We sell beginners' toys through retail chains, and buyers keep asking for a flying toy that goes into a school bag. We need a mini foldable quadcopter drone, flown with our existing 2.4 GHz handset.

1. Volume: 100,000 a year.
2. Size: at most 160 x 160 x 42 mm ready to fly, rotors turning. Folded, with propellers still fitted, at most 105 x 90 x 42 mm.
3. Mass: at most 60 g ready to fly.
4. Flight: 6 minutes of hover on a charge. A child changes the battery without tools and can't push it home upside down.
5. Charging: from our USB Micro-B lead, 5 V and at most 0.5 A. The rotors must be dead while the battery charges.
6. Folding: by hand, with no more than 3 N at a rotor. Nothing may fold by itself in flight, even if a rotor is blocked.
7. Safety: a blocked rotor must lose its power within 0.5 s.
8. Handling: 10 N on any one landing point does no damage. Use is indoors and in calm air outdoors, 5 to 35 °C.
9. Controls and lights: one power control on top, worked by a fingertip; a light that shows which end is the front; a status light visible from above.
10. Accessory: our propeller guards, already tooled, each have one upright 1.3 mm pin, 6.2 mm outboard of the rotor's axis.
11. Cost: at most 8 euros ex works, with battery, without handset.

Our works does assembly, press work, machining, plastics moulding, printing, welding and packing. Around us are suppliers of springs, turned parts, circuit boards, batteries, small motors, foam, film, castings and fasteners. The moulders accept no wall or blade thinner than 0.7 mm, edges apart.

**Design reasoning**

**What has to fit in the bag**

The folded size shapes everything. I put the rotors 90 mm apart across and 86 mm fore and aft, with 54 mm propellers, so the aircraft spans 144 x 140 mm. Fixed arms would keep that span, far over 105 x 90, so each arm swings on an upright axis at a shoulder of the hull.

If all four arms fold straight rearward, the rear rotors lie 54 mm behind the middle. The nose is 36 mm ahead of it, so within 105 mm a blade may reach only 15 mm further back. At that slant it reaches 22 mm sideways, and the pair is about 99 mm wide, over 90. Instead the front arms swing back by 132 degrees and the rear arms forward by 130, and the pods end up beside the waist. With the blades turned 50 degrees from straight across, the folded aircraft measures about 94 x 81 x 37 mm.

The unfolded limit would allow 70 mm propellers. At that slant, though, the left and right blades would meet over the deck. At 54 mm their tips stay about 5 mm from the centreline.

**Power for six minutes**

I size for 50 g, or 12.5 g of thrust per rotor. Four 54 mm discs have 0.0092 m² of area, so the ideal hover power is 0.49 N x 4.7 m/s = 2.3 W. Small thick blades and small motors waste most of what they get, so I allow 13 W from the battery. One 3.7 V, 500 mAh lithium polymer cell holds 1.85 Wh. Using 80 % of it gives 0.8 x 1.85 / 13 = 0.114 h, or 6.8 minutes. At the 3.3 to 4.4 A that a hover draws as the cell empties, on average 3.85 A, its 400 mAh last only 6.2 minutes. A 300 mAh cell gives under 5 minutes even after its weight saving. A 1,000 mAh cell adds about 11 g and breaks the 60 g limit.

For the motors the cost aim decides. A brushless motor needs a three-phase drive, with six switches; a brushed one needs a single MOSFET and a diode. I take coreless brushed motors, 7 x 16 mm, with the propeller straight on the 0.8 mm shaft. Full throttle needs 1 mN m at 21,000 rpm, which this winding gives warm on a half-charged cell, for about 17 g of thrust. Hover then runs at 21,000 x √(12.5/17) = 18,000 rpm.

**Stacking the hull**

The battery pack is 65 mm long and the flight board 41 mm. End to end they make 106 mm, over the folded limit, so the board lies above the pack. The hull comes out 81 mm long and, between its shoulders, 34.8 mm wide.

The shells part at 21 mm above the floor, level with the middle of the arms. The arm windows and the nose opening then run out to the seam and need no slides in the moulds. The skin is 0.9 to 1 mm ABS with 1.5 degrees of draft. At this volume nearly every structural piece is injection moulded. ABS suits the shells and arms, which need stiffness and some heat resistance. PP suits the propellers and the pack, which must bend.

**A fold that stays open**

Each arm's eye turns on a 3.3 mm post of the upper shell, with 0.2 mm of play. A ring above takes thrust and a boss of the lower shell supports it from below. One screw from beneath closes each hinge and also clamps the shells together.

A separate spring and ball would add eight pieces per aircraft. Instead an upright wedge stands on a springy tab of the lower shell's floor, 5.2 x 5 x 1.4 mm, and drops into notches in the eye. It is moulded 0.5 mm into the notch. After the hinge's play 0.4 mm remains, which I estimate presses with 2.1 N. On 45 degree flanks about 5 mm from the axis that holds roughly 11 mN m, against the 2.1 mN m of a warm blocked motor and about 3 mN m of a cold one. An obstacle 10 mm out on a blade is worse: 0.3 N at up to 32 mm makes 9.6 mN m. As ABS creeps under preload, the tab must be sized for what remains. I estimate break-out at 30 mN m, which is 1.4 N at a front rotor and 1.5 N at a rear one.

The notches are symmetrical, so one front arm and one rear arm serve both sides. That means two arm moulds where four would be needed, and it serves the cost aim.

The beam is an upside-down channel, 6.2 mm wide and deep, with the motor leads inside. With 10 N on a foot, the lever to the start of the channel is about 21 mm. That is 210 N mm over roughly 16 mm³, or 13 MPa, against about 40 MPa at yield for ABS.

**Motor, foot and leads**

The can goes up into its pod from below. A short 7.05 mm seat centres it, four ribs grip it 0.1 mm tight and four claws stop it. A foot cap snaps in underneath with two hooks, backs the can with a peg and carries a looped foot. One cap fits all four pods. Side windows let the rotor's wash reach the can and double as catches for the hooks. A lug on each pod has a 1.4 mm hole for the guard's pin.

The leads run up a slit in the pod, along the arm, down under the eye and round the smooth hinge boss. Folding winds about 7 mm more onto the boss, out of a loose loop in the shoulder. Each pair ends in a small plug under the board, so a motor can be changed without soldering.

**A battery that can't be charged in flight**

The charge socket sits in the pack's front wall, which faces into the hull. To charge the pack, the child has to take it out, and then the aircraft has no power at all. The module charges at 0.3 A. A 1 mm rib on one side of the pack runs in a keyway; upside down, the pack stops about 60 mm short.

The latch is a tongue of the tray's floor, 1.5 mm thick, with its barb 9 mm from the root. Lifting the barb 0.8 mm over the belly strains the root about 2 %, which PP stands repeatedly. The lid is welded on ultrasonically, which saves screws and keeps children away from the cell.

**One strip for light and switch**

A translucent green PC strip lies flush in the top cover, lit by lamps on the board. Its front end is free and works a small switch through a plunger 29.5 mm from the root, so status light and power key are one moulding. The cover is a separate piece so that it can hold down the strip's ears. A white 3 mm lamp behind a lens marks the nose.

**Electronics and bought parts**

The board carries the controller, gyro, radio and four MOSFETs. That the radio understands the existing 2.4 GHz handset isn't shown: I still need the handset's protocol. A shunt lets the controller limit the battery to 7 A and cut all motors after 0.3 s of a blocked rotor's current. The protection module trips at 10 A. Motors, cell, module, connectors, switch, lamp and ten identical 1.4 x 5 mm screws are bought.

**Putting it together**

Strip and cover go on the upper shell, with four screws from inside. Upside down, it then takes the board with two screws, the nose lamp, the four finished arms and the plugs. The lower shell closes over them, its wedges riding into the notches on ramps, and four hinge screws finish the hull. Propellers and pack follow. Those four screws open it again for service.

**Check against the brief**

1. Volume: moulds, die cutting and catalogue parts suit it, but cavities and cycle times, such as for 400,000 foot caps a year, have to be worked out.
2. Size: met, 144 x 140 x 37 mm open and about 94 x 81 x 37 mm folded, provided the blades are turned aslant.
3. Mass: about 50 g by estimate, to be weighed. The specification states the same 50 g, since my goal of 43.5 g is about 6.5 g too low for these walls.
4. Flight: 6.2 to 6.8 minutes calculated on a guessed 13 W, so 6 isn't certain, least of all at 5 °C; to be tested, with a larger cell if it falls short. Tool-free change and keying are met.
5. Charging: met, 0.3 A, with the pack outside the aircraft.
6. Folding: 1.5 N and the hold of 11 mN m are estimates, to be tested.
7. Blocked rotor: set to 0.3 s, to be tested. It depends on the controller's program. One shunt sees only the total current, so the threshold at part throttle is still to be worked out.
8. Handling: the arm is fine at 13 MPa; the foot's loop, hinge and shells under 10 N are to be tested, as is use at 35 °C. Safe handling right after a flight is missed, as the pods may burn a child's fingers.
9. Controls and lights: met, with a 9.8 mm wide key at about 4 N, a white nose lamp and the lit strip.
10. Guards: the pin fits, with 0.1 mm of clearance; how firmly a guard stays on is to be tested. That clearance grips nothing, so a catch must be designed from the guard's drawing.
11. Cost: not costed. Brushed motors, shared arms and caps, the moulded detent and the strip that is also the key serve it.

I accept some weak spots. Thrust at full throttle is only about 17 / 12.5 = 1.4 times the weight, and less on a nearly empty cell. The blades keep to the moulders' limit of 0.7 mm in the middle, which is thicker than I'd like for efficiency. Motor cans may end a flight at 60 to 85 °C, which is warm for ABS and could burn a child who grips the pods to fold the arms right after landing. This one I don't accept: as drawn, the pods miss safe handling. Before release the pods need more air slots, at some cost in stiffness, until all that a finger can reach on them stays within the touch limits for electric toys after a full flight at 35 °C. Their number, width and place have to be worked out from temperatures measured in flight, because a wide slot lets a finger reach the can itself and every slot weakens the pod. The model still lacks these extra slots. The detent tab may see over 30 MPa at the ends of its slots as the wedge crosses the rim, so it needs a fold-life test. The power key has no stop of its own, so a hard push goes into the switch and the board's posts. It needs one before release.

design.py (build123d, millimetres) builds the pieces and their assembly, and ends with product, the parts list, where each made piece names the folder of its shop programs. Its other words: bodies: what moves as one, the first standing still; joins: how the copies of a body hold; joints: a tree, each at 0 in the pose drawn; after: joints that move first; holds_by: the pair that keeps a setting, or hand, or load; stops: copies that meet at the end of a range; followers: pushed along until they touch; cables: drawn only; order: each copy with the way it comes from, and how far; show: about six seconds of the product at work; comes_out: pulls right out; limbs: a latch, tab or flap that bends as part of its piece; yearly: how many are made in a year; spec: the ratings, loads, sizes and flows of such a product; drives: what moves each axis; balances: it walks, flies, swims or balances. Part 1 of 2:

FILE: design.py
"""Folding mini quadcopter: moulded hull, four swing arms, coreless motors, slide-in battery."""
import functools
import math

from build123d import *

# The nose points to -y; left and right are the aircraft's own, so its left side is +x.

# ---- Airframe
ROTOR_X, ROTOR_Y, HEIGHT = 45, 43, 37
WALL, SKIN, DRAFT, RIB_DRAFT, PIN_DRAFT, PLAY = 1, 0.9, 1.5, 0.5, 0.6, 0.1
RIB, FIT = 1.2, 0.2  # a rib at its root; the play across a moulded pin, spigot or slide
SPLIT_Z = 21  # the seam between the shells
HULL_W, NOSE_Y, TAIL_Y, NOSE_R, TAIL_R = 34.8, -35.5, 45.5, 15, 10.5
BELLY_Z, BELLY_R = 8, 7
FLOOR_Z = BELLY_Z + SKIN
CROWN_Z, CROWN_Y, CROWN_R_ACROSS, CROWN_R_ALONG = 32.4, 4, 43, 560
DECK_EDGE_R = 0.5
COVER_INSET, COVER_EDGE_R = 0.8, 0.5
STRIP_W, STRIP_T, STRIP_Y, STRIP_R, STRIP_GAP = 9.8, 1, -16.3, 2.5, 0.2

# ---- Shoulders and folds; angles are those of the left side, from +x
ENDS = ("front", "rear")
ARM_LENGTH = {"front": 22, "rear": 20}
ARM_ANGLE = {"front": -42, "rear": 28}
FOLD = {"front": 132, "rear": -130}  # folded, the arms lie along the hull
SHOULDER_ANGLE = {"front": -41, "rear": 25}
SHOULDER_SPREAD = {"front": 4, "rear": 1}
WAIST_BLEND = {"front": 14, "rear": 3}
NOSE_BLEND = 3
SHOULDER_R, SHOULDER_Z0, RIDGE_Z, ROOF_SLOPE, RIDGE_R, SHOULDER_EDGE_R = 6.6, 15, 27.5, 10, 3, 0.8
POST_D, POST_Z0, HINGE_BOSS_D, HINGE_HEAD_Z, THRUST_RING_D, TIE_Z = 3.3, 17.2, 5.6, 16.2, 8.4, 21.6
DETENT_R, DETENT_T, DETENT_W, DETENT_FLANK, DETENT_Z1, DETENT_LEAD_IN = 0.8, 2, 3.6, 42, 25.5, (1.3, 2.7)  # the tongue's wedge
DETENT_DEPTH, DETENT_PRELOAD, NOTCH_FLANK = 0.45, 0.5, 45  # the eye's play on its post takes 0.1 of the preload
DETENT_TAB_W, DETENT_TAB_L, DETENT_TAB_T, DETENT_SLOT, DETENT_SLOT_R = 5, 5, 1.4, 1, 0.4

# ---- Arms and pods
ARM_W, ARM_Z0, ARM_Z1, ARM_SPLIT_Z, ARM_EDGE, ARM_RIB_W, ARM_RIB_H, ARM_RIB_GAP = 6.2, 18, 24.2, 22.8, 0.6, 2.4, 0.4, 1.2
WINDOW_Z = (ARM_Z0 - 2 * PLAY, ARM_Z1 + 2 * PLAY)
EYE_R, CHANNEL_X0, CHANNEL_R = 5.4, 2.7, 1.2
POD_R, POD_FOOT_R, POD_Z0, POD_Z1, POD_CROWN_R, CLAW_R = 5.1, 4.65, 8, 31, 2, 2.7
CLAW_SLOT_W, CLAW_SLOT_Z, SIDE_SLOT_W, SIDE_SLOT_Z = 1.9, 26.5, 2.4, (12.3, 20.5)
LUG_W, LUG_REACH, LUG_Z, LUG_HOLE_D, LUG_EDGE_R, POD_BLEND = 3.6, 8, (19.5, 24.8), 1.4, 0.6, 1.5
CAP_T, CAP_DOME, SHIELD_R, SHIELD_T = 1, 0.4, 5.45, 1.2
HOOK_W, HOOK_T, HOOK_BARB, HOOK_NOSE, PEG_D = 1.8, (1.1, 1), 0.3, 1.3, 1.6
FOOT_X, FOOT_R, FOOT_SPAN, FOOT_TOE_T, FOOT_ROOT_T, FOOT_BAND = 1.4, 2, (-2.6, 4.2), 1.8, 3.4, 1

# ---- Coreless motor 716: 7 x 16 can, 0.8 shaft
MOTOR_D, MOTOR_L, MOTOR_Z1, SHAFT_D, SHAFT_L = 7, 16, 30, 0.8, 5.5
SEAT_D, SEAT_L, SEAT_RIB_W, SEAT_RIB_L, SEAT_RIB_GRIP = 7.05, 3, 1, 5.5, 0.1
MOTOR_Z0 = MOTOR_Z1 - MOTOR_L
CAN_T, END_CAP_T, MAGNET_D, MAGNET_Z0, COIL_D, COIL_T, AIR_GAP, COMMUTATOR_D = 0.35, 1.4, 4.8, 4.2, 5.9, 0.35, 0.2, 1.4

# ---- Propellers
PROP_D, PROP_PITCH, ROOT_ANGLE, BLADE_Z, HUB_D, HUB_BORE_D, HUB_Z0 = 54, 27, 32, 33.6, 4.2, 0.75, MOTOR_Z1 + 0.5
BLADE_ROOT_T, BLADE_TIP_T, BLADE_EDGE, BLADE_NECK_R, CAMBER = 0.8, 0.7, 0.25, 10, 0.04  # the shop moulds no blade whose middle is under 0.7
AEROFOIL = [(0, 0.3), (0.05, 0.85), (0.2, 1), (0.5, 1), (0.8, 1), (0.92, 0.75), (1, 0)]  # from the leading edge: share of the width, share of the swell over the edge's thickness
BLADE_ROWS = [(1.2, 3.2), (5, 5.2), (10, 8), (15, 9), (20, 8.1), (24, 5.9), (26.2, 3.4), (PROP_D / 2, 1.2)]  # radius, width
CW, CCW, STOW_ANGLE = -1, 1, 50

# ---- Nose lamp
BEZEL_A, BEZEL_B, BEZEL_Y, BEZEL_L, BEZEL_RIM, DISH_DEPTH = 11.8, 8.1, -29, 6.8, 1.3, 2.2
BEZEL_EAR_X, BEZEL_EAR_W, BEZEL_EAR_H = 12.9, 4, (0.7, 2)
LENS_D, LENS_T, LENS_DOME_D, LENS_DOME, LENS_SPIGOT_D, LENS_SPIGOT_L = 11, 1, 8.4, 0.6, 8.5, 1.2
LED_D, LED_FLANGE_D, LED_FLANGE_T, LED_L, LED_LEAD_L, LED_LEAD_W, LED_SEAT_L = 3, 3.8, 1, 5.16, 4, 0.5, 1.8  # T-1 lamp

# ---- Thread-forming screws 1.4 and what they go into
SCREW_D, SCREW_HEAD_D, SCREW_HEAD_H, SCREW_POINT, SCREW_L = 1.4, 2.7, 1.16, 1.12, 5
PILOT_D, CLEAR_D, BOSS_D, HEAD_ROOM_D, TIP_ROOM, LEAD_IN = 1.1, 1.6, 3.2, 3.2, 0.6, 0.3
COVER_SCREWS = [(side * 8.5, y) for y in (-26.2, 35.5) for side in (1, -1)]
CUP_Z, CUP_D = 25, BOSS_D + FIT

# ---- Deck, flight board and power key
DECK_WINDOW_W, DECK_WINDOWS, DECK_EAR_W, NOSE_WINDOW_W, NOSE_WINDOW_Y = 29.6, [(-22, 17), (21.2, 31)], 4.8, 10, -31.5
BOARD_W, BOARD_Y, BOARD_Z, BOARD_T, BOARD_R = 26, (-24.4, 17), 23, 0.8, 1.5
BOARD_Z1 = BOARD_Z + BOARD_T
MOUNT_X, MOUNT_Y = 9.3, (-10, 3)
BOARD_SCREWS = [(MOUNT_X, MOUNT_Y[0]), (-MOUNT_X, MOUNT_Y[1])]
BOARD_PEGS = [(-MOUNT_X, MOUNT_Y[0]), (MOUNT_X, MOUNT_Y[1])]
BOARD_PEG_D, BOARD_PEG_POST_D, GUSSET_Z = CLEAR_D - FIT, 2.4, 26.4
SHEET_W, SHEET_Y, SHEET_T, SHEET_R = 8, (-19.5, 16), 0.1, 2
KEY_Y, KEY_ROOT_Y, PLUNGER_D, KEY_GAP = -12.5, DECK_WINDOWS[0][1], 1.8, 0.4
STRIP_PEGS_Y, STRIP_EARS_Y, STRIP_EAR_L, STRIP_EAR_REACH = (19.1, 39), (-4, 26), 4, 1.5
SWITCH_L, SWITCH_W, SWITCH_BODY_H, SWITCH_H, SWITCH_BUTTON_D, SWITCH_TRAVEL = 4.2, 3.2, 1.6, 2.5, 2, 0.25  # its longest travel

# ---- Leads, and their sockets under the board (Molex Pico-EZmate, 1.2 mm pitch)
LEAD_D, LEAD_BEND, LEAD_LANE, BRUSH = 0.5, 1.6, 0.3, (0.6, 1.3)
LEAD_ARM_Z, LEAD_WRAP_Z, LEAD_WRAP_R, LEAD_WRAP_ANGLE, LEAD_DROP = 19.6, 17, 3.5, 55, ((6.4, 0), (3.8, -1.4))
LEAD_LOOP_X, LEAD_LOOP_Y, LEAD_LOOP_Z = -8, 3.3, 17.6  # in the shoulder, from the fold's axis
LEAD_SLOT_Y, LEAD_SLOT_W, LEAD_SLOT_Z, FENCE_L = {"front": -21.4, "rear": 26.9}, 1.2, 23, 6
LEAD_SOCKET_L, LEAD_SOCKET_W, LEAD_SOCKET_H, LEAD_SOCKET_FLOOR, LEAD_PITCH = 4.5, 4.2, 1.4, 0.3, 1.2
LEAD_PLUG_L, LEAD_PLUG_W, LEAD_PLUG_H, LEAD_PLUG_EAR, LEAD_PLUG_GRIP = 3.8, 2.8, 1.25, (1.3, 0.3), 0.04
MOTOR_SOCKET_X, MOTOR_SOCKET_Y, LAMP_SOCKET_X, LAMP_SOCKET_Y = 9.9, {"front": LEAD_SLOT_Y["front"], "rear": 14.2}, 6.5, -3.7
LEAD_Z = BOARD_Z - LEAD_SOCKET_FLOOR - LEAD_PLUG_H / 2

# ---- Battery pack and its bay
PACK_W, PACK_WALL, PACK_DRAFT, PACK_Y0, PACK_GAP, PACK_EDGE_R = 22.4, 0.75, 1, -19.3, 0.2, 1.2
CELL_W, CELL_L, CELL_T, CELL_PLAY, CELL_SWELL, TAB_X, TAB_W, TAB_T = 20, 35, 8, 0.8, 0.7, 6.8, 2, 0.2  # the pocket takes a cell that is 0.5 over size
CELL_PAD_W, CELL_PAD_L, CELL_PAD_T, CELL_PAD_R = 8, 12, 1, 1  # foam, squeezed by 30 %
PCM_W, PCM_T, SOCKET_W, SOCKET_L, SOCKET_H, FUNNEL, FUNNEL_L = 17, 1, 9, 5, 4.4, (2, 3.8), 1.2
USB_W, USB_H, USB_WALL, USB_BEVEL, USB_DEPTH, USB_TONGUE = 7.5, 2.45, 0.3, 0.8, 3.5, (5, 0.6)  # USB Micro-B receptacle, 6.9 x 1.85 inside
BULKHEAD_T, LIP_H, WELD_BITE, PACK_KEY = 0.9, 0.6, 0.2, 1
PACK_Z0 = FLOOR_Z + PLAY
CELL_Z0 = PACK_Z0 + PACK_WALL
LID_Z = CELL_Z0 + CELL_T + CELL_SWELL
PACK_Z1 = LID_Z + PACK_WALL
PCM_Z = CELL_Z0 + USB_H
CONTACT_Z = PCM_Z + PCM_T + SOCKET_H / 2
PCM_Y = (PACK_Y0 + PACK_WALL + 2 * PLAY, PACK_Y0 + SOCKET_L)
CELL_Y0 = PCM_Y[1] + BULKHEAD_T + CELL_PLAY / 2
BULKHEAD_Y = CELL_Y0 + CELL_L + CELL_PLAY / 2
LATCH_W, LATCH_T, LATCH_Y, LATCH_SLOT, LATCH_MARGIN = 14, 1.5, (25.5, 42.6), 1, 0.3
BARB_W, BARB_H, BARB_Y, BARB_LAND, BARB_ANGLE = 8, 0.9, 34.7, 0.8, 15
GRIP_PITCH, GRIP_H = 1.9, (3.4, 2.5, 2)
BARB_L = BARB_LAND + BARB_H / math.tan(math.radians(BARB_ANGLE))
BAY_Y1, RAIL_Y0, RAIL_Z, HOLD_DOWN_X, HOLD_DOWN_L, HOLD_DOWN_RAMP, LINTEL_RAMP = 37.5, -17, 11.4, 8, 3, 1.5, 0.5
VENT_W, VENT_L, VENT_PITCH, VENT_Y = 5, 20, (6.4, 24), 4
PLUG_W, PLUG_L, PLUG_H, PIN_D, PIN_HOLE_D, PIN_L, POCKET_Z = 9, 3, 10.5, 1, 1.2, 1.6, 16
BLADE_PITCH, CONTACT_T, CONTACT_H, CONTACT_L, CONTACT_POINT = 5, 0.6, 2.4, 5.5, 0.8  # blade battery connector, 5 mm pitch
PLUG_Y = PACK_Y0 - WALL - 3 * PLAY - PLUG_L / 2

UP, DOWN = (Align.CENTER, Align.CENTER, Align.MIN), (Align.CENTER, Align.CENTER, Align.MAX)


def tan(degrees):
    return math.tan(math.radians(degrees))


def sense(end):
    """1 where the left arm folds anticlockwise, -1 where it folds clockwise."""
    return 1 if FOLD[end] > 0 else -1


def rotor_at(end, side=1):
    return Vector(side * ROTOR_X, -sense(end) * ROTOR_Y)


def arm_place(end, side=1):
    """The fold's axis on the floor, with x along the open arm."""
    angle = 90 + side * (ARM_ANGLE[end] - 90)
    return Location(rotor_at(end, side) - Vector(ARM_LENGTH[end], 0).rotate(Axis.Z, angle), angle)


def detent_place(end, side=1):
    """The tip of the unbent detent tongue, straight behind the open arm, with x pointing away from the fold's axis."""
    return arm_place(end, side) * Rot(Z=180) * Pos(EYE_R - DETENT_DEPTH - DETENT_PRELOAD, 0)


def motor_socket_place(end, side):
    """Under the board, with x the way its leads leave."""
    return Location((side * MOTOR_SOCKET_X, MOTOR_SOCKET_Y[end], BOARD_Z), 90 - side * 90 if end == "front" else 90)


def crown_z(x, y):
    return CROWN_Z - x ** 2 / (2 * CROWN_R_ACROSS) - (y - CROWN_Y) ** 2 / (2 * CROWN_R_ALONG)


HINGES = [arm_place(end, side).position for end in ENDS for side in (1, -1)]
LEAD_SOCKETS = [*(motor_socket_place(end, side) for end in ENDS for side in (1, -1)), Location((LAMP_SOCKET_X, LAMP_SOCKET_Y, BOARD_Z), -90)]


def drafted(sketch, z0, z1, angle=DRAFT):
    """The sketch at height z0, drawn up or down to z1 and narrowing on its way."""
    prism = Solid.extrude(Pos(Z=z0) * sketch.face(), (0, 0, z1 - z0))
    walls = prism.faces().filter_by(lambda face: abs(face.normal_at().Z) < 0.5)
    return prism.draft(walls, Plane((0, 0, z0), z_dir=(0, 0, z1 - z0)), angle)


def oblong(x0, x1, y0, y1, radius=0):
    with BuildSketch(mode=Mode.PRIVATE) as plan:
        with Locations(((x0 + x1) / 2, (y0 + y1) / 2)):
            Rectangle(abs(x1 - x0), abs(y1 - y0))
        if radius:
            fillet(plan.vertices(), radius)
    return plan.sketch


def both_sides(part):
    return [part, part.mirror(Plane.YZ)]


# ---------------------------------------------------------------- The skin; an inset gives the room inside it
@functools.cache
def hull_plan(inset=0):
    with BuildSketch() as plan:
        add(oblong(inset - HULL_W / 2, HULL_W / 2 - inset, NOSE_Y + inset, TAIL_Y - inset))
        fillet(plan.vertices().group_by(Axis.Y)[0], NOSE_R - inset)
        fillet(plan.vertices().group_by(Axis.Y)[-1], TAIL_R - inset)
    return plan.sketch


@functools.cache
def crown(drop=0):
    """All that lies under the curved top, so far below the cover's face."""
    half, sections = HULL_W / 2 + 12, []
    sag = CROWN_R_ACROSS - drop - math.sqrt((CROWN_R_ACROSS - drop) ** 2 - half ** 2)
    for y in (CROWN_Y - 56, CROWN_Y, CROWN_Y + 56):
        top = crown_z(0, y) - drop
        with BuildSketch(Plane.XZ.offset(-y)) as section:
            with BuildLine():
                ThreePointArc((-half, top - sag), (0, top), (half, top - sag))
                Polyline((half, top - sag), (half, 0), (-half, 0), (-half, top - sag))
            make_face()
        sections.append(section.sketch)
    with BuildPart() as body:
        loft(sections)
    return body.part


@functools.cache
def shoulder_plan(end, inset=0):
    """A left shoulder, with the blends that run out inside the hull's wall."""
    radius, spread, reach, sunk = SHOULDER_R - inset, SHOULDER_SPREAD[end], 26, 0.15
    tangent = Vector(0, radius).rotate(Axis.Z, -spread)
    root = Vector(-reach, tangent.Y + (reach + tangent.X) * tan(spread))
    with BuildSketch() as lug:
        with BuildLine():
            ThreePointArc((tangent.X, -tangent.Y), (radius, 0), tangent)
            Polyline(tangent, root, (root.X, -root.Y), (tangent.X, -tangent.Y))
        make_face()
    hull = hull_plan(inset + sunk) if end == "front" else oblong(0, HULL_W / 2 - inset - sunk, 0, arm_place(end).position.Y - SHOULDER_R)
    lug_face = Location(arm_place(end).position, SHOULDER_ANGLE[end]) * lug.sketch
    corners = [v.center() for v in hull.vertices() + lug_face.vertices()]
    with BuildSketch() as plan:
        add([hull, lug_face])
        crotches = plan.vertices().filter_by(lambda v: all((v.center() - c).length > 0.01 for c in corners))
        waist, outer = sorted(crotches, key=lambda v: v.distance_to((HULL_W, 0, 0)))[:2]
        fillet(waist, WAIST_BLEND[end] + inset)
        if end == "front":
            fillet(plan.vertices().sort_by_distance(outer.center())[0], NOSE_BLEND + inset)
        add(oblong(HULL_W / 2 - 5, ROTOR_X, *((-ROTOR_Y, 1) if end == "front" else (15, ROTOR_Y))), mode=Mode.INTERSECT)
    return plan.sketch


@functools.cache
def shoulder_roof(end, inset=0):
    """A low gable along the shoulder."""
    half, ridge = 25, RIDGE_Z - inset
    with BuildSketch(Plane.YZ) as gable:
        Polygon((-half, 0), (half, 0), (half, ridge - half * tan(ROOF_SLOPE)), (0, ridge), (-half, ridge - half * tan(ROOF_SLOPE)), align=None)
        fillet(gable.vertices().sort_by(Axis.Y)[-1], RIDGE_R - inset)
    with BuildPart() as roof:
        extrude(gable.sketch, 40, both=True)
    return Location(arm_place(end).position, SHOULDER_ANGLE[end]) * roof.part


@functools.cache
def upper_hull(inset=0):
    with BuildPart() as hull:
        add(drafted(hull_plan(inset), SPLIT_Z, CROWN_Z))
        add(crown(WALL + inset), mode=Mode.INTERSECT)
        if not inset:
            fillet(hull.faces().sort_by(Axis.Z)[-1].edges(), DECK_EDGE_R)
    return hull.part


@functools.cache
def upper_shoulders(inset=0):
    shoulders = []
    for end in ENDS:
        with BuildPart() as shoulder:
            add(drafted(shoulder_plan(end, inset), SPLIT_Z, RIDGE_Z + 1))
            add(shoulder_roof(end, inset), mode=Mode.INTERSECT)
            if not inset:
                roof = shoulder.faces().filter_by(lambda f: f.normal_at().Z > 0.9)
                eaves = [e for f in roof for e in f.edges() if sum(e in g.edges() for g in roof) == 1]
                fillet([e for e in eaves if e.bounding_box().max.X > HULL_W / 2], SHOULDER_EDGE_R)
        shoulders += both_sides(shoulder.part)
    return shoulders


@functools.cache
def upper_body(inset=0):
    with BuildPart() as body:
        add([upper_hull(inset), *upper_shoulders(inset)])
    return body.part


@functools.cache
def lower_hull(inset=0):
    with BuildPart() as hull:
        add(drafted(hull_plan(inset), SPLIT_Z, BELLY_Z + inset))
        fillet(hull.edges().group_by(Axis.Z)[0], BELLY_R - inset)
    return hull.part


@functools.cache
def lower_shoulders(inset=0):
    shoulders = []
    for end in ENDS:
        with BuildPart() as shoulder:
            add(drafted(shoulder_plan(end, inset), SPLIT_Z, SHOULDER_Z0 + inset))
            if not inset:
                fillet(shoulder.edges().group_by(Axis.Z)[0].filter_by(lambda e: e.bounding_box().max.X > HULL_W / 2), SHOULDER_EDGE_R)
        shoulders += both_sides(shoulder.part)
    return shoulders


@functools.cache
def lower_body(inset=0):
    with BuildPart() as body:
        add([lower_hull(inset), *lower_shoulders(inset)])
    return body.part


@functools.cache
def arm_windows(z):
    """What the arms sweep, from the seam to height z; the windows' ends are the folds' stops."""
    windows = []
    for end in ENDS:
        reach, fold = 14, abs(FOLD[end])
        half = ARM_W / 2 + (ARM_SPLIT_Z - SPLIT_Z) * tan(DRAFT)
        with BuildSketch() as fan:
            Polygon((0, -half), (reach, -half), *[Vector(reach, 0).rotate(Axis.Z, fold * k / 3) for k in (1, 2)],
                    Vector(reach, half).rotate(Axis.Z, fold), Vector(0, half).rotate(Axis.Z, fold), align=None)
        window = drafted(fan.sketch, SPLIT_Z, z)
        windows += both_sides(arm_place(end) * (window if sense(end) > 0 else window.mirror(Plane.XZ)))
    return windows


@functools.cache
def nose_opening():
    with BuildPart() as opening:
        with BuildSketch(Plane.XZ.offset(-BEZEL_Y)):
            with Locations((0, SPLIT_Z)):
                Ellipse(BEZEL_A + FIT / 2, BEZEL_B + FIT / 2)
        extrude(amount=3 * BEZEL_L)
    return opening.part


@functools.cache
def bay_opening():
    """The battery's way in at the tail, with a keyway on the left side only."""
    half = PACK_W / 2 + PACK_GAP
    with BuildPart() as opening:
        add(drafted(oblong(-half, half, PACK_Y0, TAIL_Y + 5), SPLIT_Z, BELLY_Z - 1, PACK_DRAFT))
        add(drafted(oblong(0, half + PACK_KEY + PLAY, BAY_Y1, TAIL_Y + 4), SPLIT_Z, LID_Z - PACK_KEY - PACK_GAP, PACK_DRAFT))
        extrude(oblong(-PACK_W, PACK_W, NOSE_Y, BAY_Y1), FLOOR_Z, mode=Mode.SUBTRACT)
    return opening.part


def cup(grow, z0):
    """A well in the deck for a boss of the cover, grown by so much in radius."""
    radius, high = CUP_D / 2 + grow, CROWN_Z - z0
    return Solid.make_cone(radius, radius + high * tan(DRAFT), high, Plane.XY.offset(z0))


def pilot(z, depth):
    """A screw's drafted pilot hole that opens downward at height z, with its lead-in."""
    lean = depth / 2 * tan(PIN_DRAFT)
    with BuildPart(mode=Mode.PRIVATE) as hole:
        with Locations((0, 0, z)):
            Cone(PILOT_D / 2 + lean, PILOT_D / 2 - lean, depth, align=UP)
            Cone(PILOT_D / 2 + LEAD_IN / 2, PILOT_D / 2, LEAD_IN, align=UP)
    return hole.part


def boss(diameter, z0, z1=CROWN_Z, angle=1):
    """A post that hangs down to z0, where it has this diameter."""
    return Solid.make_cone(diameter / 2, diameter / 2 + (z1 - z0) * tan(angle), z1 - z0, Plane.XY.offset(z0))


def at_each(points, shape):
    return [Pos(*point) * shape for point in points]


# ---------------------------------------------------------------- Hull
@functools.cache
def make_upper_shell():
    with BuildSketch() as windows:  # the deck is open under the cover, but for the ears that carry the board
        for y0, y1 in DECK_WINDOWS:
            add(oblong(-DECK_WINDOW_W / 2, DECK_WINDOW_W / 2, y0, y1, 2))
        add(oblong(-NOSE_WINDOW_W / 2, NOSE_WINDOW_W / 2, NOSE_WINDOW_Y, KEY_Y, 2))
        for x, y in BOARD_SCREWS + BOARD_PEGS:
            add(Pos(x + math.copysign(DECK_EAR_W, x), y) * SlotCenterToCenter(2 * DECK_EAR_W, DECK_EAR_W, mode=Mode.PRIVATE), mode=Mode.SUBTRACT)
    with BuildPart() as ring:  # the arm's eye bears on it under thrust
        add(boss(THRUST_RING_D, ARM_Z1 + PLAY))
        add(boss(THRUST_RING_D - 2 * WALL, ARM_Z1, angle=-1), mode=Mode.SUBTRACT)
    with BuildPart() as post:
        add(boss(POST_D, POST_Z0, angle=RIB_DRAFT))
        chamfer(post.edges().sort_by(Axis.Z)[0], LEAD_IN)
    beam_y = (DECK_WINDOWS[0][1] + DECK_WINDOWS[1][0]) / 2
    with BuildPart() as hold_down:  # keeps the battery on the floor, and leads its nose in
        add(drafted(oblong(-RIB / 2, RIB / 2, -HOLD_DOWN_L / 2, HOLD_DOWN_L / 2), CROWN_Z - 1, PACK_Z1 + PACK_GAP, RIB_DRAFT))
        chamfer(hold_down.edges().group_by(Axis.Z)[0].sort_by(Axis.Y)[-1], HOLD_DOWN_RAMP)
    hold_downs = [(HOLD_DOWN_X, beam_y), (-HOLD_DOWN_X, beam_y), (0, DECK_WINDOWS[1][1] + HOLD_DOWN_L / 2 + WALL / 2)]
    with BuildPart() as lintel:  # does the same across the bay's mouth
        add(drafted(hull_plan(), SPLIT_Z, PACK_Z1 + PACK_GAP))
        chamfer(lintel.edges().group_by(Axis.Z)[0], LINTEL_RAMP)
        add(drafted(hull_plan(SKIN), SPLIT_Z, PACK_Z1, -DRAFT), mode=Mode.SUBTRACT)
        extrude(oblong(-PACK_W / 2, PACK_W / 2 + PACK_KEY, BAY_Y1, TAIL_Y + 1), HEIGHT, mode=Mode.INTERSECT)
    lead_slots = [drafted(oblong(HULL_W / 2 - 2, HULL_W / 2 + 1, y - LEAD_SLOT_W / 2, y + LEAD_SLOT_W / 2), SPLIT_Z, LEAD_SLOT_Z) for y in LEAD_SLOT_Y.values()]  # hold the motors' leads
    gussets = [drafted(oblong(MOUNT_X, HULL_W / 2, y - RIB / 2, y + RIB / 2), CROWN_Z - 1, GUSSET_Z, RIB_DRAFT) for y in MOUNT_Y]  # carry the key's push
    tie = drafted(hull_plan(-0.15), RIDGE_Z + 1, TIE_Z, RIB_DRAFT)  # the hull's wall runs on across each shoulder
    with BuildPart() as fittings:
        add(at_each(HINGES, ring.part) + at_each(HINGES, post.part))
        add(at_each(COVER_SCREWS, cup(WALL, CUP_Z - WALL)))
        add(at_each(BOARD_SCREWS, boss(BOSS_D, BOARD_Z1)) + at_each(BOARD_PEGS, boss(BOARD_PEG_POST_D, BOARD_Z1)))
        add(at_each(hold_downs, hold_down.part) + [rib for left in gussets for rib in both_sides(left)])
        add(upper_body(WALL / 2) + Solid.make_box(2 * ROTOR_X, 2 * ROTOR_Y, SPLIT_Z, Plane((-ROTOR_X, -ROTOR_Y, 0))), mode=Mode.INTERSECT)
    with BuildPart() as peg:
        with Locations((0, 0, BOARD_Z1)):
            Cylinder(BOARD_PEG_D / 2, BOARD_T + LEAD_IN, align=DOWN)
        chamfer(peg.edges().sort_by(Axis.Z)[0], LEAD_IN)
    with BuildPart() as shell:
        add(upper_body())
        add([upper_hull(SKIN), *[room - tie for room in upper_shoulders(SKIN)]], mode=Mode.SUBTRACT)
        add([*arm_windows(WINDOW_Z[1]), nose_opening(), *[slot for left in lead_slots for slot in both_sides(left)]], mode=Mode.SUBTRACT)
        extrude(Pos(Z=CUP_Z) * windows.sketch, CROWN_Z - CUP_Z, mode=Mode.SUBTRACT)
        add([fittings.part, lintel.part, *at_each(BOARD_PEGS, peg.part)])
        add(at_each(COVER_SCREWS, cup(0, CUP_Z)), mode=Mode.SUBTRACT)
        with Locations(*[(x, y, CUP_Z) for x, y in COVER_SCREWS]):
            Cylinder(CLEAR_D / 2, 4 * WALL, mode=Mode.SUBTRACT)
        with Locations(*[(0, y, crown_z(0, y)) for y in STRIP_PEGS_Y]):
            Cylinder((PEG_D + FIT) / 2, 6 * WALL, mode=Mode.SUBTRACT)
        add(at_each(HINGES, pilot(POST_Z0, HINGE_HEAD_Z + SCREW_L + TIP_ROOM - POST_Z0)), mode=Mode.SUBTRACT)
        add(at_each(BOARD_SCREWS, pilot(BOARD_Z1, SCREW_L + TIP_ROOM - BOARD_T)), mode=Mode.SUBTRACT)
    return shell.part


def wedge(radius, flank, depth):
    """A nose of this radius at the origin, whose flanks open toward +x at that angle to it."""
    apex = radius - radius / math.sin(math.radians(flank))
    with BuildSketch(mode=Mode.PRIVATE) as plan:
        Polygon((apex, 0), (depth, (apex - depth) * tan(flank)), (depth, (depth - apex) * tan(flank)), align=None)
        fillet(plan.vertices().sort_by(Axis.X)[0], radius)
    return plan.sketch


@functools.cache
def detent_tongue():
    """A wedge that stands on a springy tab of the shoulder's floor."""
    lean = (ARM_SPLIT_Z - SHOULDER_Z0 - DETENT_TAB_T) * tan(RIB_DRAFT)
    plan = Pos(X=-lean) * wedge(DETENT_R + lean, DETENT_FLANK, DETENT_T) & oblong(-1, DETENT_T + 1, -DETENT_W / 2, DETENT_W / 2)
    with BuildPart() as tongue:
        add(drafted(plan, SHOULDER_Z0 + DETENT_TAB_T, DETENT_Z1, RIB_DRAFT))
        with BuildSketch(Plane.XZ):  # leads it past the eye's rim when the shells close
            Polygon((0, DETENT_Z1 - DETENT_LEAD_IN[1]), (DETENT_LEAD_IN[0], DETENT_Z1), (0, DETENT_Z1), align=None)
        extrude(amount=DETENT_W, both=True, mode=Mode.SUBTRACT)
    return tongue.part


@functools.cache
def plug_pocket():
    """Locates the battery plug, takes its push and pull off the board, and is the battery's end stop."""
    half_w, half_l = PLUG_W / 2 + PLAY, PLUG_L / 2 + PLAY
    with BuildPart() as pocket:
        add(drafted(oblong(-half_w - WALL, half_w + WALL, -half_l - WALL, half_l + WALL), POCKET_Z, BELLY_Z + SKIN / 2, -RIB_DRAFT))
        add(drafted(oblong(-half_w, half_w, -half_l, half_l), POCKET_Z, BELLY_Z, RIB_DRAFT), mode=Mode.SUBTRACT)
        chamfer(pocket.faces().sort_by(Axis.Z)[-1].inner_wires()[0].edges(), 1.5 * LEAD_IN)
        add(drafted(oblong(-BLADE_PITCH / 2 - 0.8, BLADE_PITCH / 2 + 0.8, 0, PLUG_L + WALL), POCKET_Z + 1, CONTACT_Z - CONTACT_H / 2 - LEAD_IN), mode=Mode.SUBTRACT)
    return Pos(Y=PLUG_Y) * pocket.part


@functools.cache
def make_lower_shell():
    rail = drafted(oblong(PACK_W / 2 - 1, PACK_W / 2 + WALL + PLAY, RAIL_Y0, TAIL_Y), BELLY_Z, RAIL_Z, RIB_DRAFT)  # guides the battery from the bay's mouth on
    bezel_rib = drafted(oblong(BEZEL_A - 2.5, HULL_W / 2 + 1, BEZEL_Y + PLAY / 2, BEZEL_Y + RIB + PLAY / 2), BELLY_Z, SPLIT_Z - PLAY, RIB_DRAFT)  # backs the bezel
    fences = [drafted(oblong(HULL_W / 2 - SKIN, HULL_W / 2 + PLAY, y - FENCE_L / 2, y + FENCE_L / 2), SHOULDER_Z0 + SKIN / 2, TIE_Z - PLAY, RIB_DRAFT)
              for y in LEAD_SLOT_Y.values()]  # shut the leads' slots, and keep their slack in the shoulders
    with BuildPart() as ribs:
        add(both_sides(rail) + both_sides(bezel_rib))
        add(lower_body(SKIN / 2), mode=Mode.INTERSECT)
    tab, half_slot = oblong(-2 * PLAY, DETENT_TAB_L, -DETENT_TAB_W / 2, DETENT_TAB_W / 2), DETENT_TAB_W / 2 + DETENT_SLOT
    with BuildPart() as detent:
        with BuildSketch(Plane.XY.offset(SHOULDER_Z0 + SKIN / 2)) as pad:
            add([tab, oblong(DETENT_TAB_L, DETENT_TAB_L + WALL, -half_slot, half_slot)])
            fillet(pad.vertices().group_by(Axis.X)[1].sort_by(Axis.Y)[1:-1], DETENT_SLOT_R)
        extrude(amount=DETENT_TAB_T - SKIN / 2)
        add(detent_tongue())
    with BuildPart() as tab_slot:  # frees the tab on three sides
        with BuildSketch(Plane.XY.offset(SHOULDER_Z0 - 1)) as slot:
            add(oblong(-2 * PLAY - DETENT_SLOT, DETENT_TAB_L, -half_slot, half_slot))
            add(tab, mode=Mode.SUBTRACT)
            fillet(slot.vertices().group_by(Axis.X)[-1], DETENT_SLOT_R)
        extrude(amount=WALL + 2)
    detents = [detent_place(end, side) for end in ENDS for side in (1, -1)]
    with BuildPart() as hinge_bore:  # head room, clearance hole and the socket that locates the post
        with Locations((0, 0, HINGE_HEAD_Z)):
            Cylinder(HEAD_ROOM_D / 2, HINGE_HEAD_Z - SHOULDER_Z0 + 1, align=DOWN)
            Cylinder(CLEAR_D / 2, WALL + 1, align=UP)
        with Locations((0, 0, POST_Z0)):
            Cylinder((POST_D + PLAY) / 2, 2, align=UP)
    with BuildPart() as shell:
        add(lower_body())
        add([lower_hull(SKIN), *lower_shoulders(WALL)], mode=Mode.SUBTRACT)
        add(ribs.part)
        add([*arm_windows(WINDOW_Z[0]), nose_opening(), bay_opening()], mode=Mode.SUBTRACT)
        add([place * tab_slot.part for place in detents], mode=Mode.SUBTRACT)
        add([plug_pocket(), *[place * detent.part for place in detents], *[fence for left in fences for fence in both_sides(left)]])
        with Locations(*[(h.X, h.Y, ARM_Z0 - PLAY) for h in HINGES]):
            Cylinder(HINGE_BOSS_D / 2, ARM_Z0 - PLAY - SHOULDER_Z0 - SKIN / 2, align=DOWN)
        add(at_each(HINGES, hinge_bore.part), mode=Mode.SUBTRACT)
        with BuildSketch(Plane.XY.offset(BELLY_Z - 1)):  # air slots under the cell, and the window that the latch's barb drops into
            with Locations((0, VENT_Y)), GridLocations(*VENT_PITCH, 3, 2):
                SlotOverall(VENT_L, VENT_W, rotation=90)
            add(oblong(-BARB_W / 2 - 0.8, BARB_W / 2 + 0.8, BARB_Y - BARB_L - LATCH_MARGIN, BARB_Y + LATCH_MARGIN, 0.5))
        extrude(amount=WALL + 2, mode=Mode.SUBTRACT)
    return shell.part


def strip_plan(grow=0):
    return oblong(-STRIP_W / 2 - grow, STRIP_W / 2 + grow, STRIP_Y - grow, TAIL_Y + 5, STRIP_R + grow)


@functools.cache
def make_top_cover():
    with BuildPart() as bosses:
        add(at_each(COVER_SCREWS, boss(BOSS_D, CUP_Z)))
        add(crown(WALL / 2), mode=Mode.INTERSECT)
    with BuildPart() as cover:
        extrude(Pos(Z=SPLIT_Z) * hull_plan(COVER_INSET), HEIGHT - SPLIT_Z)
        add(crown(), mode=Mode.INTERSECT)
        fillet(cover.faces().sort_by(Axis.Z)[-1].edges(), COVER_EDGE_R)
        add(crown(WALL), mode=Mode.SUBTRACT)
        extrude(strip_plan(STRIP_GAP), HEIGHT, mode=Mode.SUBTRACT)
        add(bosses.part)
        add(at_each(COVER_SCREWS, pilot(CUP_Z, SCREW_L + TIP_ROOM - WALL)), mode=Mode.SUBTRACT)
    return cover.part


@functools.cache
def make_light_strip():
    """Lit from the board below; its free front end is the power key."""
    with BuildPart() as ears:  # they lie under the cover's edges
        for y in STRIP_EARS_Y:
            extrude(oblong(STRIP_W / 2 - STRIP_T, STRIP_W / 2 + STRIP_EAR_REACH, y - STRIP_EAR_L / 2, y + STRIP_EAR_L / 2), HEIGHT)
        add(crown(WALL), mode=Mode.INTERSECT)
        add(crown(WALL + STRIP_T), mode=Mode.SUBTRACT)
    with BuildPart() as pins:  # the key's plunger and two locating pegs
        add(Pos(0, KEY_Y) * boss(PLUNGER_D, BOARD_Z1 + SWITCH_H + KEY_GAP, crown_z(0, KEY_Y) - WALL / 2))
        with Locations(*[(0, y, crown_z(0, y) - WALL / 2) for y in STRIP_PEGS_Y]):
            Cylinder(PEG_D / 2, 2.5 * WALL, align=DOWN)
    with BuildPart() as strip:
        extrude(Pos(Z=SPLIT_Z) * (strip_plan() & hull_plan(COVER_INSET)), HEIGHT - SPLIT_Z)
        add(crown(WALL - STRIP_T), mode=Mode.INTERSECT)
        add(crown(WALL), mode=Mode.SUBTRACT)
        add([*both_sides(ears.part), pins.part])
    return strip.part


# ---------------------------------------------------------------- Nose lamp, built along z, which points forward
def oval(a, b, z):
    with BuildSketch(Plane.XY.offset(z), mode=Mode.PRIVATE) as section:
        Ellipse(a, b)
    return section.sketch


def turned(*points):
    """A profile of (radius, z) revolved about z."""
    with BuildPart(mode=Mode.PRIVATE) as body:
        with BuildSketch(Plane.XZ):
            Polygon(*points, align=None)
        revolve(axis=Axis.Z)
    return body.part


LENS_Z = BEZEL_L - DISH_DEPTH


@functools.cache
def bezel_hollow():
    """The bezel is cored out from behind, round the lamp's reflector."""
    lean, rim_z, seat_r, under_z = BEZEL_L * tan(DRAFT), BEZEL_L - 1.1, LENS_SPIGOT_D / 2 + WALL, LENS_Z - LENS_SPIGOT_L - PLAY - WALL
    with BuildPart() as dish:
        loft([oval(seat_r + 0.6, seat_r + 0.55, LENS_Z - 1.4), oval(BEZEL_A - BEZEL_RIM, BEZEL_B - BEZEL_RIM, rim_z)])
    with BuildPart() as hollow:
        loft([oval(BEZEL_A - WALL, BEZEL_B - WALL, 0), oval(BEZEL_A - WALL - lean, BEZEL_B - WALL - lean, rim_z)])
        add(dish.part, mode=Mode.SUBTRACT)
        add(turned((0, 0), (LED_D / 2 + 1.2, 0), (LED_D / 2 + 1.25, LED_SEAT_L - 0.5), (LENS_SPIGOT_D / 2 - 0.5, under_z), (seat_r, under_z), (seat_r + 0.05, LENS_Z), (0, LENS_Z)), mode=Mode.SUBTRACT)
    return hollow.part


@functools.cache
def make_nose_bezel():
    lean, land_r, bore_r, floor_z = BEZEL_L * tan(DRAFT), LENS_D / 2 + 0.2, (LED_D + FIT) / 2, LENS_Z - LENS_SPIGOT_L - PLAY
    with BuildPart() as ear:  # lies behind the hull's wall
        with BuildSketch(Plane.XZ):
            Polygon((BEZEL_A - 0.7, 0), (BEZEL_EAR_X, 0), (BEZEL_EAR_X, BEZEL_EAR_H[0]), (BEZEL_A - 0.3, BEZEL_EAR_H[1]), (BEZEL_A - 0.7, BEZEL_EAR_H[1]), align=None)
        extrude(amount=BEZEL_EAR_W / 2, both=True)
    with BuildPart() as bezel:
        loft([oval(BEZEL_A, BEZEL_B, 0), oval(BEZEL_A - lean, BEZEL_B - lean, BEZEL_L)])
        fillet(bezel.faces().sort_by(Axis.Z)[-1].edges(), 0.4)
        add(both_sides(ear.part))
        loft([oval(land_r + 0.05, land_r, LENS_Z), oval(BEZEL_A - BEZEL_RIM, BEZEL_B - BEZEL_RIM, BEZEL_L)], mode=Mode.SUBTRACT)
        add(bezel_hollow(), mode=Mode.SUBTRACT)
        add(turned((0, 0), (bore_r + PLAY, 0), (bore_r, PLAY), (bore_r, LED_SEAT_L), (LENS_SPIGOT_D / 2 - LENS_T, floor_z), (LENS_SPIGOT_D / 2, floor_z),
                   (LENS_SPIGOT_D / 2, LENS_Z), (0, LENS_Z)), mode=Mode.SUBTRACT)  # lamp bore, reflector and lens seat
    return bezel.part


@functools.cache
def make_lens():
    spigot_r, dome_r = (LENS_SPIGOT_D - FIT) / 2, LENS_DOME_D / 2
    inner_r = spigot_r - LENS_T
    with BuildPart() as lens:
        with BuildSketch(Plane.XZ):
            with BuildLine():
                Polyline((inner_r, 0), (inner_r, -LENS_SPIGOT_L), (spigot_r - LEAD_IN, -LENS_SPIGOT_L), (spigot_r, LEAD_IN - LENS_SPIGOT_L),
                         (spigot_r, 0), (LENS_D / 2, 0), (LENS_D / 2, LENS_T - 0.2))
                ThreePointArc((LENS_D / 2, LENS_T - 0.2), ((LENS_D / 2 + dome_r) / 2, LENS_T + 0.25), (dome_r, LENS_T))  # the bright rim
                TangentArc((0, LENS_T + LENS_DOME), (dome_r, LENS_T), tangent=(1, 0))
                Line((0, LENS_T + LENS_DOME), (0, LENS_DOME / 2))
                TangentArc((0, LENS_DOME / 2), (inner_r, 0), tangent=(1, 0))
            make_face()
        revolve(axis=Axis.Z)
    return lens.part


def make_nose_lamp():
    with BuildPart() as lamp:
        Cylinder(LED_FLANGE_D / 2, LED_FLANGE_T, align=UP)
        Cylinder(LED_D / 2, LED_L - LED_D / 2, align=UP)
        with Locations((0, 0, LED_L - LED_D / 2)):
            Sphere(LED_D / 2)
        with GridLocations(LED_D - LED_LEAD_W, 0, 2, 1):
            Box(LED_LEAD_W, LED_LEAD_W, LED_LEAD_L, align=DOWN)
    return lamp.part


# ---------------------------------------------------------------- Arms, built on the fold's axis, with the pod on +x
SEAT_R = SEAT_D / 2
MOUTH_R = SEAT_R + (MOTOR_Z1 - SEAT_L - POD_Z0) * tan(RIB_DRAFT)
CHANNEL_HALF = ARM_W / 2 - WALL + (ARM_Z0 - POD_Z0 - (ARM_SPLIT_Z - ARM_Z0)) * tan(1)  # at the pod's foot


@functools.cache
def pod_bore():
    """A tapered way up to the motor's seat; a straight rib behind each springy claw grips the can."""
    grip_r, rib_z0 = (MOTOR_D - SEAT_RIB_GRIP) / 2, MOTOR_Z1 - SEAT_RIB_L
    ribs = turned((MOUTH_R + 1, rib_z0 - 1.5), (MOUTH_R, rib_z0 - 1.5), (grip_r, rib_z0), (grip_r, MOTOR_Z1), (MOUTH_R + 1, MOTOR_Z1))
    rib = ribs & extrude(oblong(0, 2 * POD_R, -SEAT_RIB_W / 2, SEAT_RIB_W / 2), POD_Z1, mode=Mode.PRIVATE)
    with BuildPart() as bore:
        add(turned((0, POD_Z0), (MOUTH_R + LEAD_IN, POD_Z0), (MOUTH_R, POD_Z0 + LEAD_IN), (SEAT_R, MOTOR_Z1 - SEAT_L), (SEAT_R, MOTOR_Z1), (0, MOTOR_Z1)))
        add([Rot(Z=90 * k) * rib for k in range(4)], mode=Mode.SUBTRACT)
    return bore.part


@functools.cache
def side_slot(reach=2 * POD_R):
    """The window in the pod's side; the foot cap's hook catches on its sill."""
    with BuildPart() as slot:
        extrude(Plane.XZ * oblong(-SIDE_SLOT_W / 2, SIDE_SLOT_W / 2, *SIDE_SLOT_Z), reach, dir=(0, 1, 0))
    return slot.part


@functools.cache
def arm(length):
    beam_top = ARM_Z1 - ARM_RIB_H
    crown_r = POD_R - (POD_Z1 - ARM_SPLIT_Z) * tan(1)
    with BuildPart() as lug:  # takes a propeller guard
        add([drafted(oblong(0, LUG_REACH, -LUG_W / 2, LUG_W / 2, LUG_W / 3), ARM_SPLIT_Z, z) for z in LUG_Z])
        fillet(lug.edges().group_by(Axis.Z)[0] + lug.edges().group_by(Axis.Z)[-1], LUG_EDGE_R)
    with BuildPart() as pod:
        add(turned((0, POD_Z0), (POD_FOOT_R, POD_Z0), (POD_R, ARM_SPLIT_Z), (crown_r, POD_Z1), (0, POD_Z1)))
        fillet(pod.edges().sort_by(Axis.Z)[-1], POD_CROWN_R)
        add(lug.part)
        socket = turned((0, LUG_Z[0]), (LUG_HOLE_D / 2 + 0.05, LUG_Z[0]), (LUG_HOLE_D / 2, ARM_SPLIT_Z), (LUG_HOLE_D / 2 + 0.05, LUG_Z[1]), (0, LUG_Z[1]))
        add(Pos(X=LUG_REACH - LUG_W / 2) * socket, mode=Mode.SUBTRACT)
        with Locations((0, 0, MOTOR_Z1 - 1)):
            Cylinder(CLAW_R, POD_Z1, align=UP, mode=Mode.SUBTRACT)
        slot = drafted(oblong(0, 2 * POD_R, -CLAW_SLOT_W / 2 - PLAY, CLAW_SLOT_W / 2 + PLAY), POD_Z1 + 1, CLAW_SLOT_Z, 1)
        add([Rot(Z=45 + 90 * k) * slot for k in range(4)], mode=Mode.SUBTRACT)
    with BuildSketch() as plan:  # the beam runs round the post at its full depth, and is blended into the pod
        SlotCenterPoint((length / 2, 0), (0, 0), ARM_W)
        with Locations((length, 0)):
            Circle(POD_R - 0.3)
        fillet(plan.vertices().filter_by(lambda v: v.X > length / 2 and abs(v.Y) > 1), POD_BLEND)
    with BuildPart() as beam:
        add([drafted(plan.sketch, ARM_SPLIT_Z, ARM_Z0, 1), drafted(plan.sketch, ARM_SPLIT_Z, beam_top, math.degrees(math.atan(ARM_EDGE / (beam_top - ARM_SPLIT_Z))))])
        add(drafted(oblong(0, length - POD_R - ARM_RIB_GAP, -ARM_RIB_W / 2 - ARM_RIB_H, ARM_RIB_W / 2 + ARM_RIB_H, ARM_RIB_W / 2), beam_top, ARM_Z1, 45))
    bore_r, lean = (POST_D + FIT) / 2 + (ARM_Z0 - POST_Z0) * tan(RIB_DRAFT), (ARM_Z1 - ARM_Z0) * tan(RIB_DRAFT)  # the bore follows the post's taper
    fold = next(abs(FOLD[end]) for end in ENDS if ARM_LENGTH[end] == length)
    relief = DETENT_R / 2 * (1 / math.sin(math.radians(NOTCH_FLANK)) - 1)  # the notch's root is sharper than the tongue, which sits on both flanks
    notch = Pos(X=EYE_R - DETENT_DEPTH - relief) * wedge(DETENT_R / 2, NOTCH_FLANK, 2 * DETENT_DEPTH)
    with BuildPart() as flange:  # one notch holds the arm open on either side, and one on each side holds it folded
        with BuildSketch(Plane.XY.offset(ARM_SPLIT_Z)):
            Circle(EYE_R)
            add([Rot(Z=180 + turn) * notch for turn in (0, fold, -fold)], mode=Mode.SUBTRACT)
        extrude(amount=ARM_Z1 - ARM_SPLIT_Z)
    with BuildPart() as part:
        add([beam.part, flange.part, Pos(X=length) * pod.part])
        add(drafted(oblong(CHANNEL_X0, length, -CHANNEL_HALF, CHANNEL_HALF, CHANNEL_R), POD_Z0, ARM_SPLIT_Z, 1), mode=Mode.SUBTRACT)  # the leads' way, up the pod and along the arm
        add(turned((0, ARM_Z0), (bore_r, ARM_Z0), (bore_r + lean, ARM_Z1 - LEAD_IN), (bore_r + lean + LEAD_IN, ARM_Z1), (0, ARM_Z1)), mode=Mode.SUBTRACT)
        add(Pos(X=length) * pod_bore(), mode=Mode.SUBTRACT)
        add([Location((length, 0), turn) * side_slot() for turn in (0, 180)], mode=Mode.SUBTRACT)
    return part.part


def make_front_arm():
    return arm(ARM_LENGTH["front"])


def make_rear_arm():
    return arm(ARM_LENGTH["rear"])


HOOK_R = MOUTH_R - 0.2
HOOK_CATCH_Z = SIDE_SLOT_Z[0] + FIT


@functools.cache
def hook_width():
    """The hooks' taper, seen from the side."""
    return drafted(oblong(-HOOK_W / 2, HOOK_W / 2, -4 * POD_R, 4 * POD_R), POD_Z0, MOTOR_Z0, 1)


def foot_outline(inset):
    """From the cap's underside down to the toe, as (x, z)."""
    toe, radius, top = Vector(FOOT_X, FOOT_R), FOOT_R - inset, POD_Z0 - CAP_T + 0.3 - 1.5 * inset
    heels = [Vector(FOOT_SPAN[0] + 1.8 * inset, top), Vector(FOOT_SPAN[1] - 1.3 * inset, top)]
    touch = [toe + ((heel - toe).normalized() * radius).rotate(Axis.Z, way * math.degrees(math.acos(radius / (heel - toe).length))) for heel, way in zip(heels, (1, -1))]
    with BuildSketch(mode=Mode.PRIVATE) as outline:
        with BuildLine():
            Polyline(touch[1], heels[1], heels[0], touch[0])
            ThreePointArc(touch[0], (FOOT_X, inset), touch[1])
        make_face()
    return outline.sketch

@functools.cache
def make_foot_cap():
    base_z, half, barb_r, hook_z1 = POD_Z0 - CAP_T, CHANNEL_HALF - 2 * PLAY, MOUTH_R + HOOK_BARB, HOOK_CATCH_Z + HOOK_NOSE
    with BuildSketch() as heel:
        Circle(SHIELD_R)
        add(oblong(-2 * POD_R, -POD_R / 2, -half, half), mode=Mode.INTERSECT)
    with BuildSketch() as shield:  # closes the pod's slit over the leads
        add(heel.sketch)
        Circle(SHIELD_R - SHIELD_T, mode=Mode.SUBTRACT)
    with BuildPart() as under_shield:
        add(turned((0, base_z - CAP_DOME / 2), (SHIELD_R, base_z + 0.1), (SHIELD_R, POD_Z0), (0, POD_Z0)))
        extrude(heel.sketch, POD_Z0, dir=(0, 0, 1), mode=Mode.INTERSECT)
    with BuildPart() as hook:
        with BuildSketch(Plane.YZ):
            Polygon((HOOK_R - HOOK_T[0], POD_Z0), (HOOK_R, POD_Z0), (HOOK_R, HOOK_CATCH_Z), (2 * POD_R, HOOK_CATCH_Z), (2 * POD_R, hook_z1), (HOOK_R - HOOK_T[1], hook_z1), align=None)
        extrude(amount=HOOK_W, both=True)
        add(hook_width(), mode=Mode.INTERSECT)
        add(turned((0, POD_Z0), (barb_r, POD_Z0), (barb_r, HOOK_CATCH_Z + 0.3), (HOOK_R, hook_z1), (0, hook_z1)), mode=Mode.INTERSECT)  # its barb is round, like the bore it rides up
    with BuildSketch(Plane.XZ) as foot:  # a loop that leans outward
        for inset, mode in ((0, Mode.ADD), (FOOT_BAND, Mode.SUBTRACT)):
            add(foot_outline(inset), mode=mode)
    with BuildPart() as loop:  # thicker toward its root, for a landing that skids
        extrude(foot.sketch, FOOT_ROOT_T, both=True)
        with BuildSketch(Plane.YZ):
            Polygon((-FOOT_TOE_T / 2, 0), (FOOT_TOE_T / 2, 0), (FOOT_ROOT_T / 2, POD_Z0), (-FOOT_ROOT_T / 2, POD_Z0), align=None)
        extrude(amount=2 * POD_R, both=True, mode=Mode.INTERSECT)
    with BuildPart() as cap:
        add(turned((0, base_z - CAP_DOME), (POD_FOOT_R - 0.5, base_z - 0.2), (POD_FOOT_R, base_z + 0.3), (POD_FOOT_R, POD_Z0), (0, POD_Z0)))
        add([under_shield.part, drafted(shield.sketch, POD_Z0, ARM_Z0 - 2 * PLAY, RIB_DRAFT)])
        add([hook.part, Rot(Z=180) * hook.part])
        add(drafted(oblong(HOOK_R - RIB, HOOK_R, -HOOK_W / 2, HOOK_W / 2), POD_Z0, POD_Z0 + 2))  # centres the cap
        with Locations((0, 0, POD_Z0)):  # backs the motor
            Cone(PEG_D / 2, PEG_D / 2 - PLAY, MOTOR_Z0 - FIT - POD_Z0, align=UP)
        add(loop.part)
    return cap.part


# ---------------------------------------------------------------- Rotors
def make_motor_can():
    """Can, end cap with its brushes, and the tube magnet on the bearing sleeve."""
    bush_r, can_r = SHAFT_D / 2 + 0.02, MOTOR_D / 2
    with BuildPart() as can:
        add(turned((0, 0), (can_r - 0.2, 0), (can_r, 0.2), (can_r, MOTOR_L - 0.2), (can_r - 0.2, MOTOR_L), (bush_r, MOTOR_L), (bush_r, MAGNET_Z0), (MAGNET_D / 2, MAGNET_Z0),
                   (MAGNET_D / 2, MOTOR_L - 1.5), (1, MOTOR_L - 1.5), (1, MOTOR_L - CAN_T), (can_r - CAN_T, MOTOR_L - CAN_T), (can_r - CAN_T, END_CAP_T), (0, END_CAP_T)))
    return can.part


def make_motor_rotor():
    """Shaft, commutator and the self-supporting coil."""
    coil_r, disc_z = COIL_D / 2, MAGNET_Z0 - AIR_GAP
    with BuildPart() as rotor:
        add(turned((0, END_CAP_T + 0.02), (COMMUTATOR_D / 2, END_CAP_T + 0.3), (COMMUTATOR_D / 2, disc_z - 0.8), (coil_r, disc_z - 0.8), (coil_r, MOTOR_L - 1.5), (coil_r - COIL_T, MOTOR_L - 1.5),
                   (coil_r - COIL_T, disc_z), (SHAFT_D / 2, disc_z), (SHAFT_D / 2, MOTOR_L + SHAFT_L), (0, MOTOR_L + SHAFT_L)))
    return rotor.part


def blade_line(radius, width, hand):
    """A blade's mean line as (y, z), from its leading to its trailing edge; and how much its slope thickens it along z."""
    slope = min(PROP_PITCH / (2 * math.pi * radius), tan(ROOT_ANGLE))
    return [(hand * (0.5 - share) * width, BLADE_Z + ((0.5 - share) * slope + 4 * CAMBER * share * (1 - share)) * width) for share, _ in AEROFOIL], math.hypot(1, slope)


@functools.cache
def propeller(hand):
    sections = []
    for radius, width in BLADE_ROWS:
        line, stretch = blade_line(radius, width, hand)
        swell = BLADE_ROOT_T + (BLADE_TIP_T - BLADE_ROOT_T) * radius / (PROP_D / 2) - BLADE_EDGE
        edge = BLADE_EDGE + swell * max(0, 1 - radius / BLADE_NECK_R)  # the neck is blunt where it leaves the hub
        thick = [edge + (BLADE_EDGE + swell - edge) * share for _, share in AEROFOIL]
        top, bottom = ([(y, z + way * stretch * t / 2) for (y, z), t in zip(line, thick)] for way in (1, -1))
        with BuildSketch(Plane.YZ.offset(radius)) as section:
            with BuildLine():
                Spline(*top)
                Line(top[-1], bottom[-1])
                Spline(*bottom[::-1])
                Line(bottom[0], top[0])
            make_face()
        sections.append(section.sketch)
    with BuildPart() as blade:
        loft(sections)
    bore_r = HUB_BORE_D / 2
    with BuildPart() as prop:
        add(turned((0, HUB_Z0), (HUB_D / 2 - 0.4, HUB_Z0), (HUB_D / 2, BLADE_Z - 1.5), (HUB_D / 2, HEIGHT), (0, HEIGHT)))
        fillet(prop.edges().sort_by(Axis.Z)[-1], HEIGHT - BLADE_Z - 1.5)
        add([Rot(Z=turn) * blade.part for turn in (0, 180)])
        add(turned((0, HUB_Z0), (bore_r + LEAD_IN, HUB_Z0), (bore_r, HUB_Z0 + LEAD_IN), (bore_r, MOTOR_Z1 + SHAFT_L), (0, MOTOR_Z1 + SHAFT_L)), mode=Mode.SUBTRACT)
    return prop.part


def make_propeller_cw():
    return propeller(CW)


def make_propeller_ccw():
    return propeller(CCW)


# ---------------------------------------------------------------- Flight board
def make_flight_board():
    with BuildPart() as board:
        with BuildSketch():
            add(oblong(-BOARD_W / 2, BOARD_W / 2, *BOARD_Y, BOARD_R))
            with Locations(*BOARD_SCREWS, *BOARD_PEGS):
                Circle(CLEAR_D / 2, mode=Mode.SUBTRACT)
            with Locations((0, PLUG_Y)), GridLocations(BLADE_PITCH, 0, 2, 1):
                Circle(PIN_HOLE_D / 2, mode=Mode.SUBTRACT)
        extrude(amount=BOARD_T)
    return board.part


def make_insulating_sheet():
    with BuildPart() as sheet:
        extrude(oblong(-SHEET_W / 2, SHEET_W / 2, *SHEET_Y, SHEET_R), SHEET_T)
    return sheet.part


def make_switch_body():
    with BuildPart() as body:
        Box(SWITCH_L, SWITCH_W, SWITCH_BODY_H, align=UP)
        with Locations((0, 0, SWITCH_BODY_H)):
            Cylinder(SWITCH_BUTTON_D / 2 + 0.02, 0.5 + SWITCH_TRAVEL, align=DOWN, mode=Mode.SUBTRACT)
    return body.part


def make_switch_button():
    with BuildPart() as button:
        with Locations((0, 0, SWITCH_H)):
            Cylinder(SWITCH_BUTTON_D / 2, SWITCH_H - SWITCH_BODY_H + 0.5, align=DOWN)
    return button.part


def lead_plug(width):
    """Pressed into its socket from below; its leads leave toward +x, and its ears let it in one way round only."""
    back, (ear_l, ear_w) = LEAD_SOCKET_L / 2 - LEAD_PLUG_L, LEAD_PLUG_EAR
    with BuildPart(mode=Mode.PRIVATE) as plug:
        with BuildSketch(Plane.XY.offset(-LEAD_SOCKET_FLOOR)):
            add(oblong(back, LEAD_SOCKET_L / 2, -width / 2, width / 2))
            add(oblong(back, back + ear_l, -width / 2 - ear_w, width / 2 + ear_w))
        extrude(amount=-LEAD_PLUG_H)
    return plug.part


def make_lead_plug():
    return lead_plug(LEAD_PLUG_W)


def make_lead_socket():
    with BuildPart() as socket:
        Box(LEAD_SOCKET_L, LEAD_SOCKET_W, LEAD_SOCKET_H, align=DOWN)
        add(lead_plug(LEAD_PLUG_W - LEAD_PLUG_GRIP), mode=Mode.SUBTRACT)
    return socket.part


def along_y(*rows):
    """A bar along y through rectangles (y, width, height)."""
    with BuildPart(mode=Mode.PRIVATE) as bar:
        for y, width, height in rows:
            with BuildSketch(Plane.XZ.offset(-y)):
                Rectangle(width, height)
        loft(ruled=True)
    return bar.part


def make_battery_plug():
    """Hangs under the board, its two pointed blades facing aft."""
    tip = PLUG_L / 2 + CONTACT_L
    blade = along_y((0, CONTACT_T, CONTACT_H), (tip - CONTACT_POINT, CONTACT_T, CONTACT_H), (tip, CONTACT_T / 3, CONTACT_H - CONTACT_POINT))
    with BuildPart() as plug:
        Box(PLUG_W, PLUG_L, PLUG_H, align=DOWN)
        chamfer(plug.edges().group_by(Axis.Z)[0], LEAD_IN)
        with GridLocations(BLADE_PITCH, 0, 2, 1):
            Cylinder(PIN_D / 2, PIN_L, align=UP)
        add([Pos(side * BLADE_PITCH / 2, 0, CONTACT_Z - BOARD_Z) * blade for side in (1, -1)])
    return plug.part


# ---------------------------------------------------------------- Battery pack
@functools.cache
def pack_body(inset=0):
    """The pack's outside, whose tail carries on the hull's skin."""
    with BuildPart() as body:
        add(drafted(oblong(inset - PACK_W / 2, PACK_W / 2 - inset, PACK_Y0 + inset, TAIL_Y + 5), LID_Z, PACK_Z0 + inset, PACK_DRAFT))
        front_corners = body.faces().sort_by(Axis.Y)[0].edges().filter_by(lambda edge: abs(edge.center().X) > 1)  # they lead it in between the guides
        fillet(front_corners + body.edges().group_by(Axis.Z)[0].filter_by(lambda edge: edge.center().Y < TAIL_Y), PACK_EDGE_R - inset)
        add(lower_hull(inset), mode=Mode.INTERSECT)
    return body.part
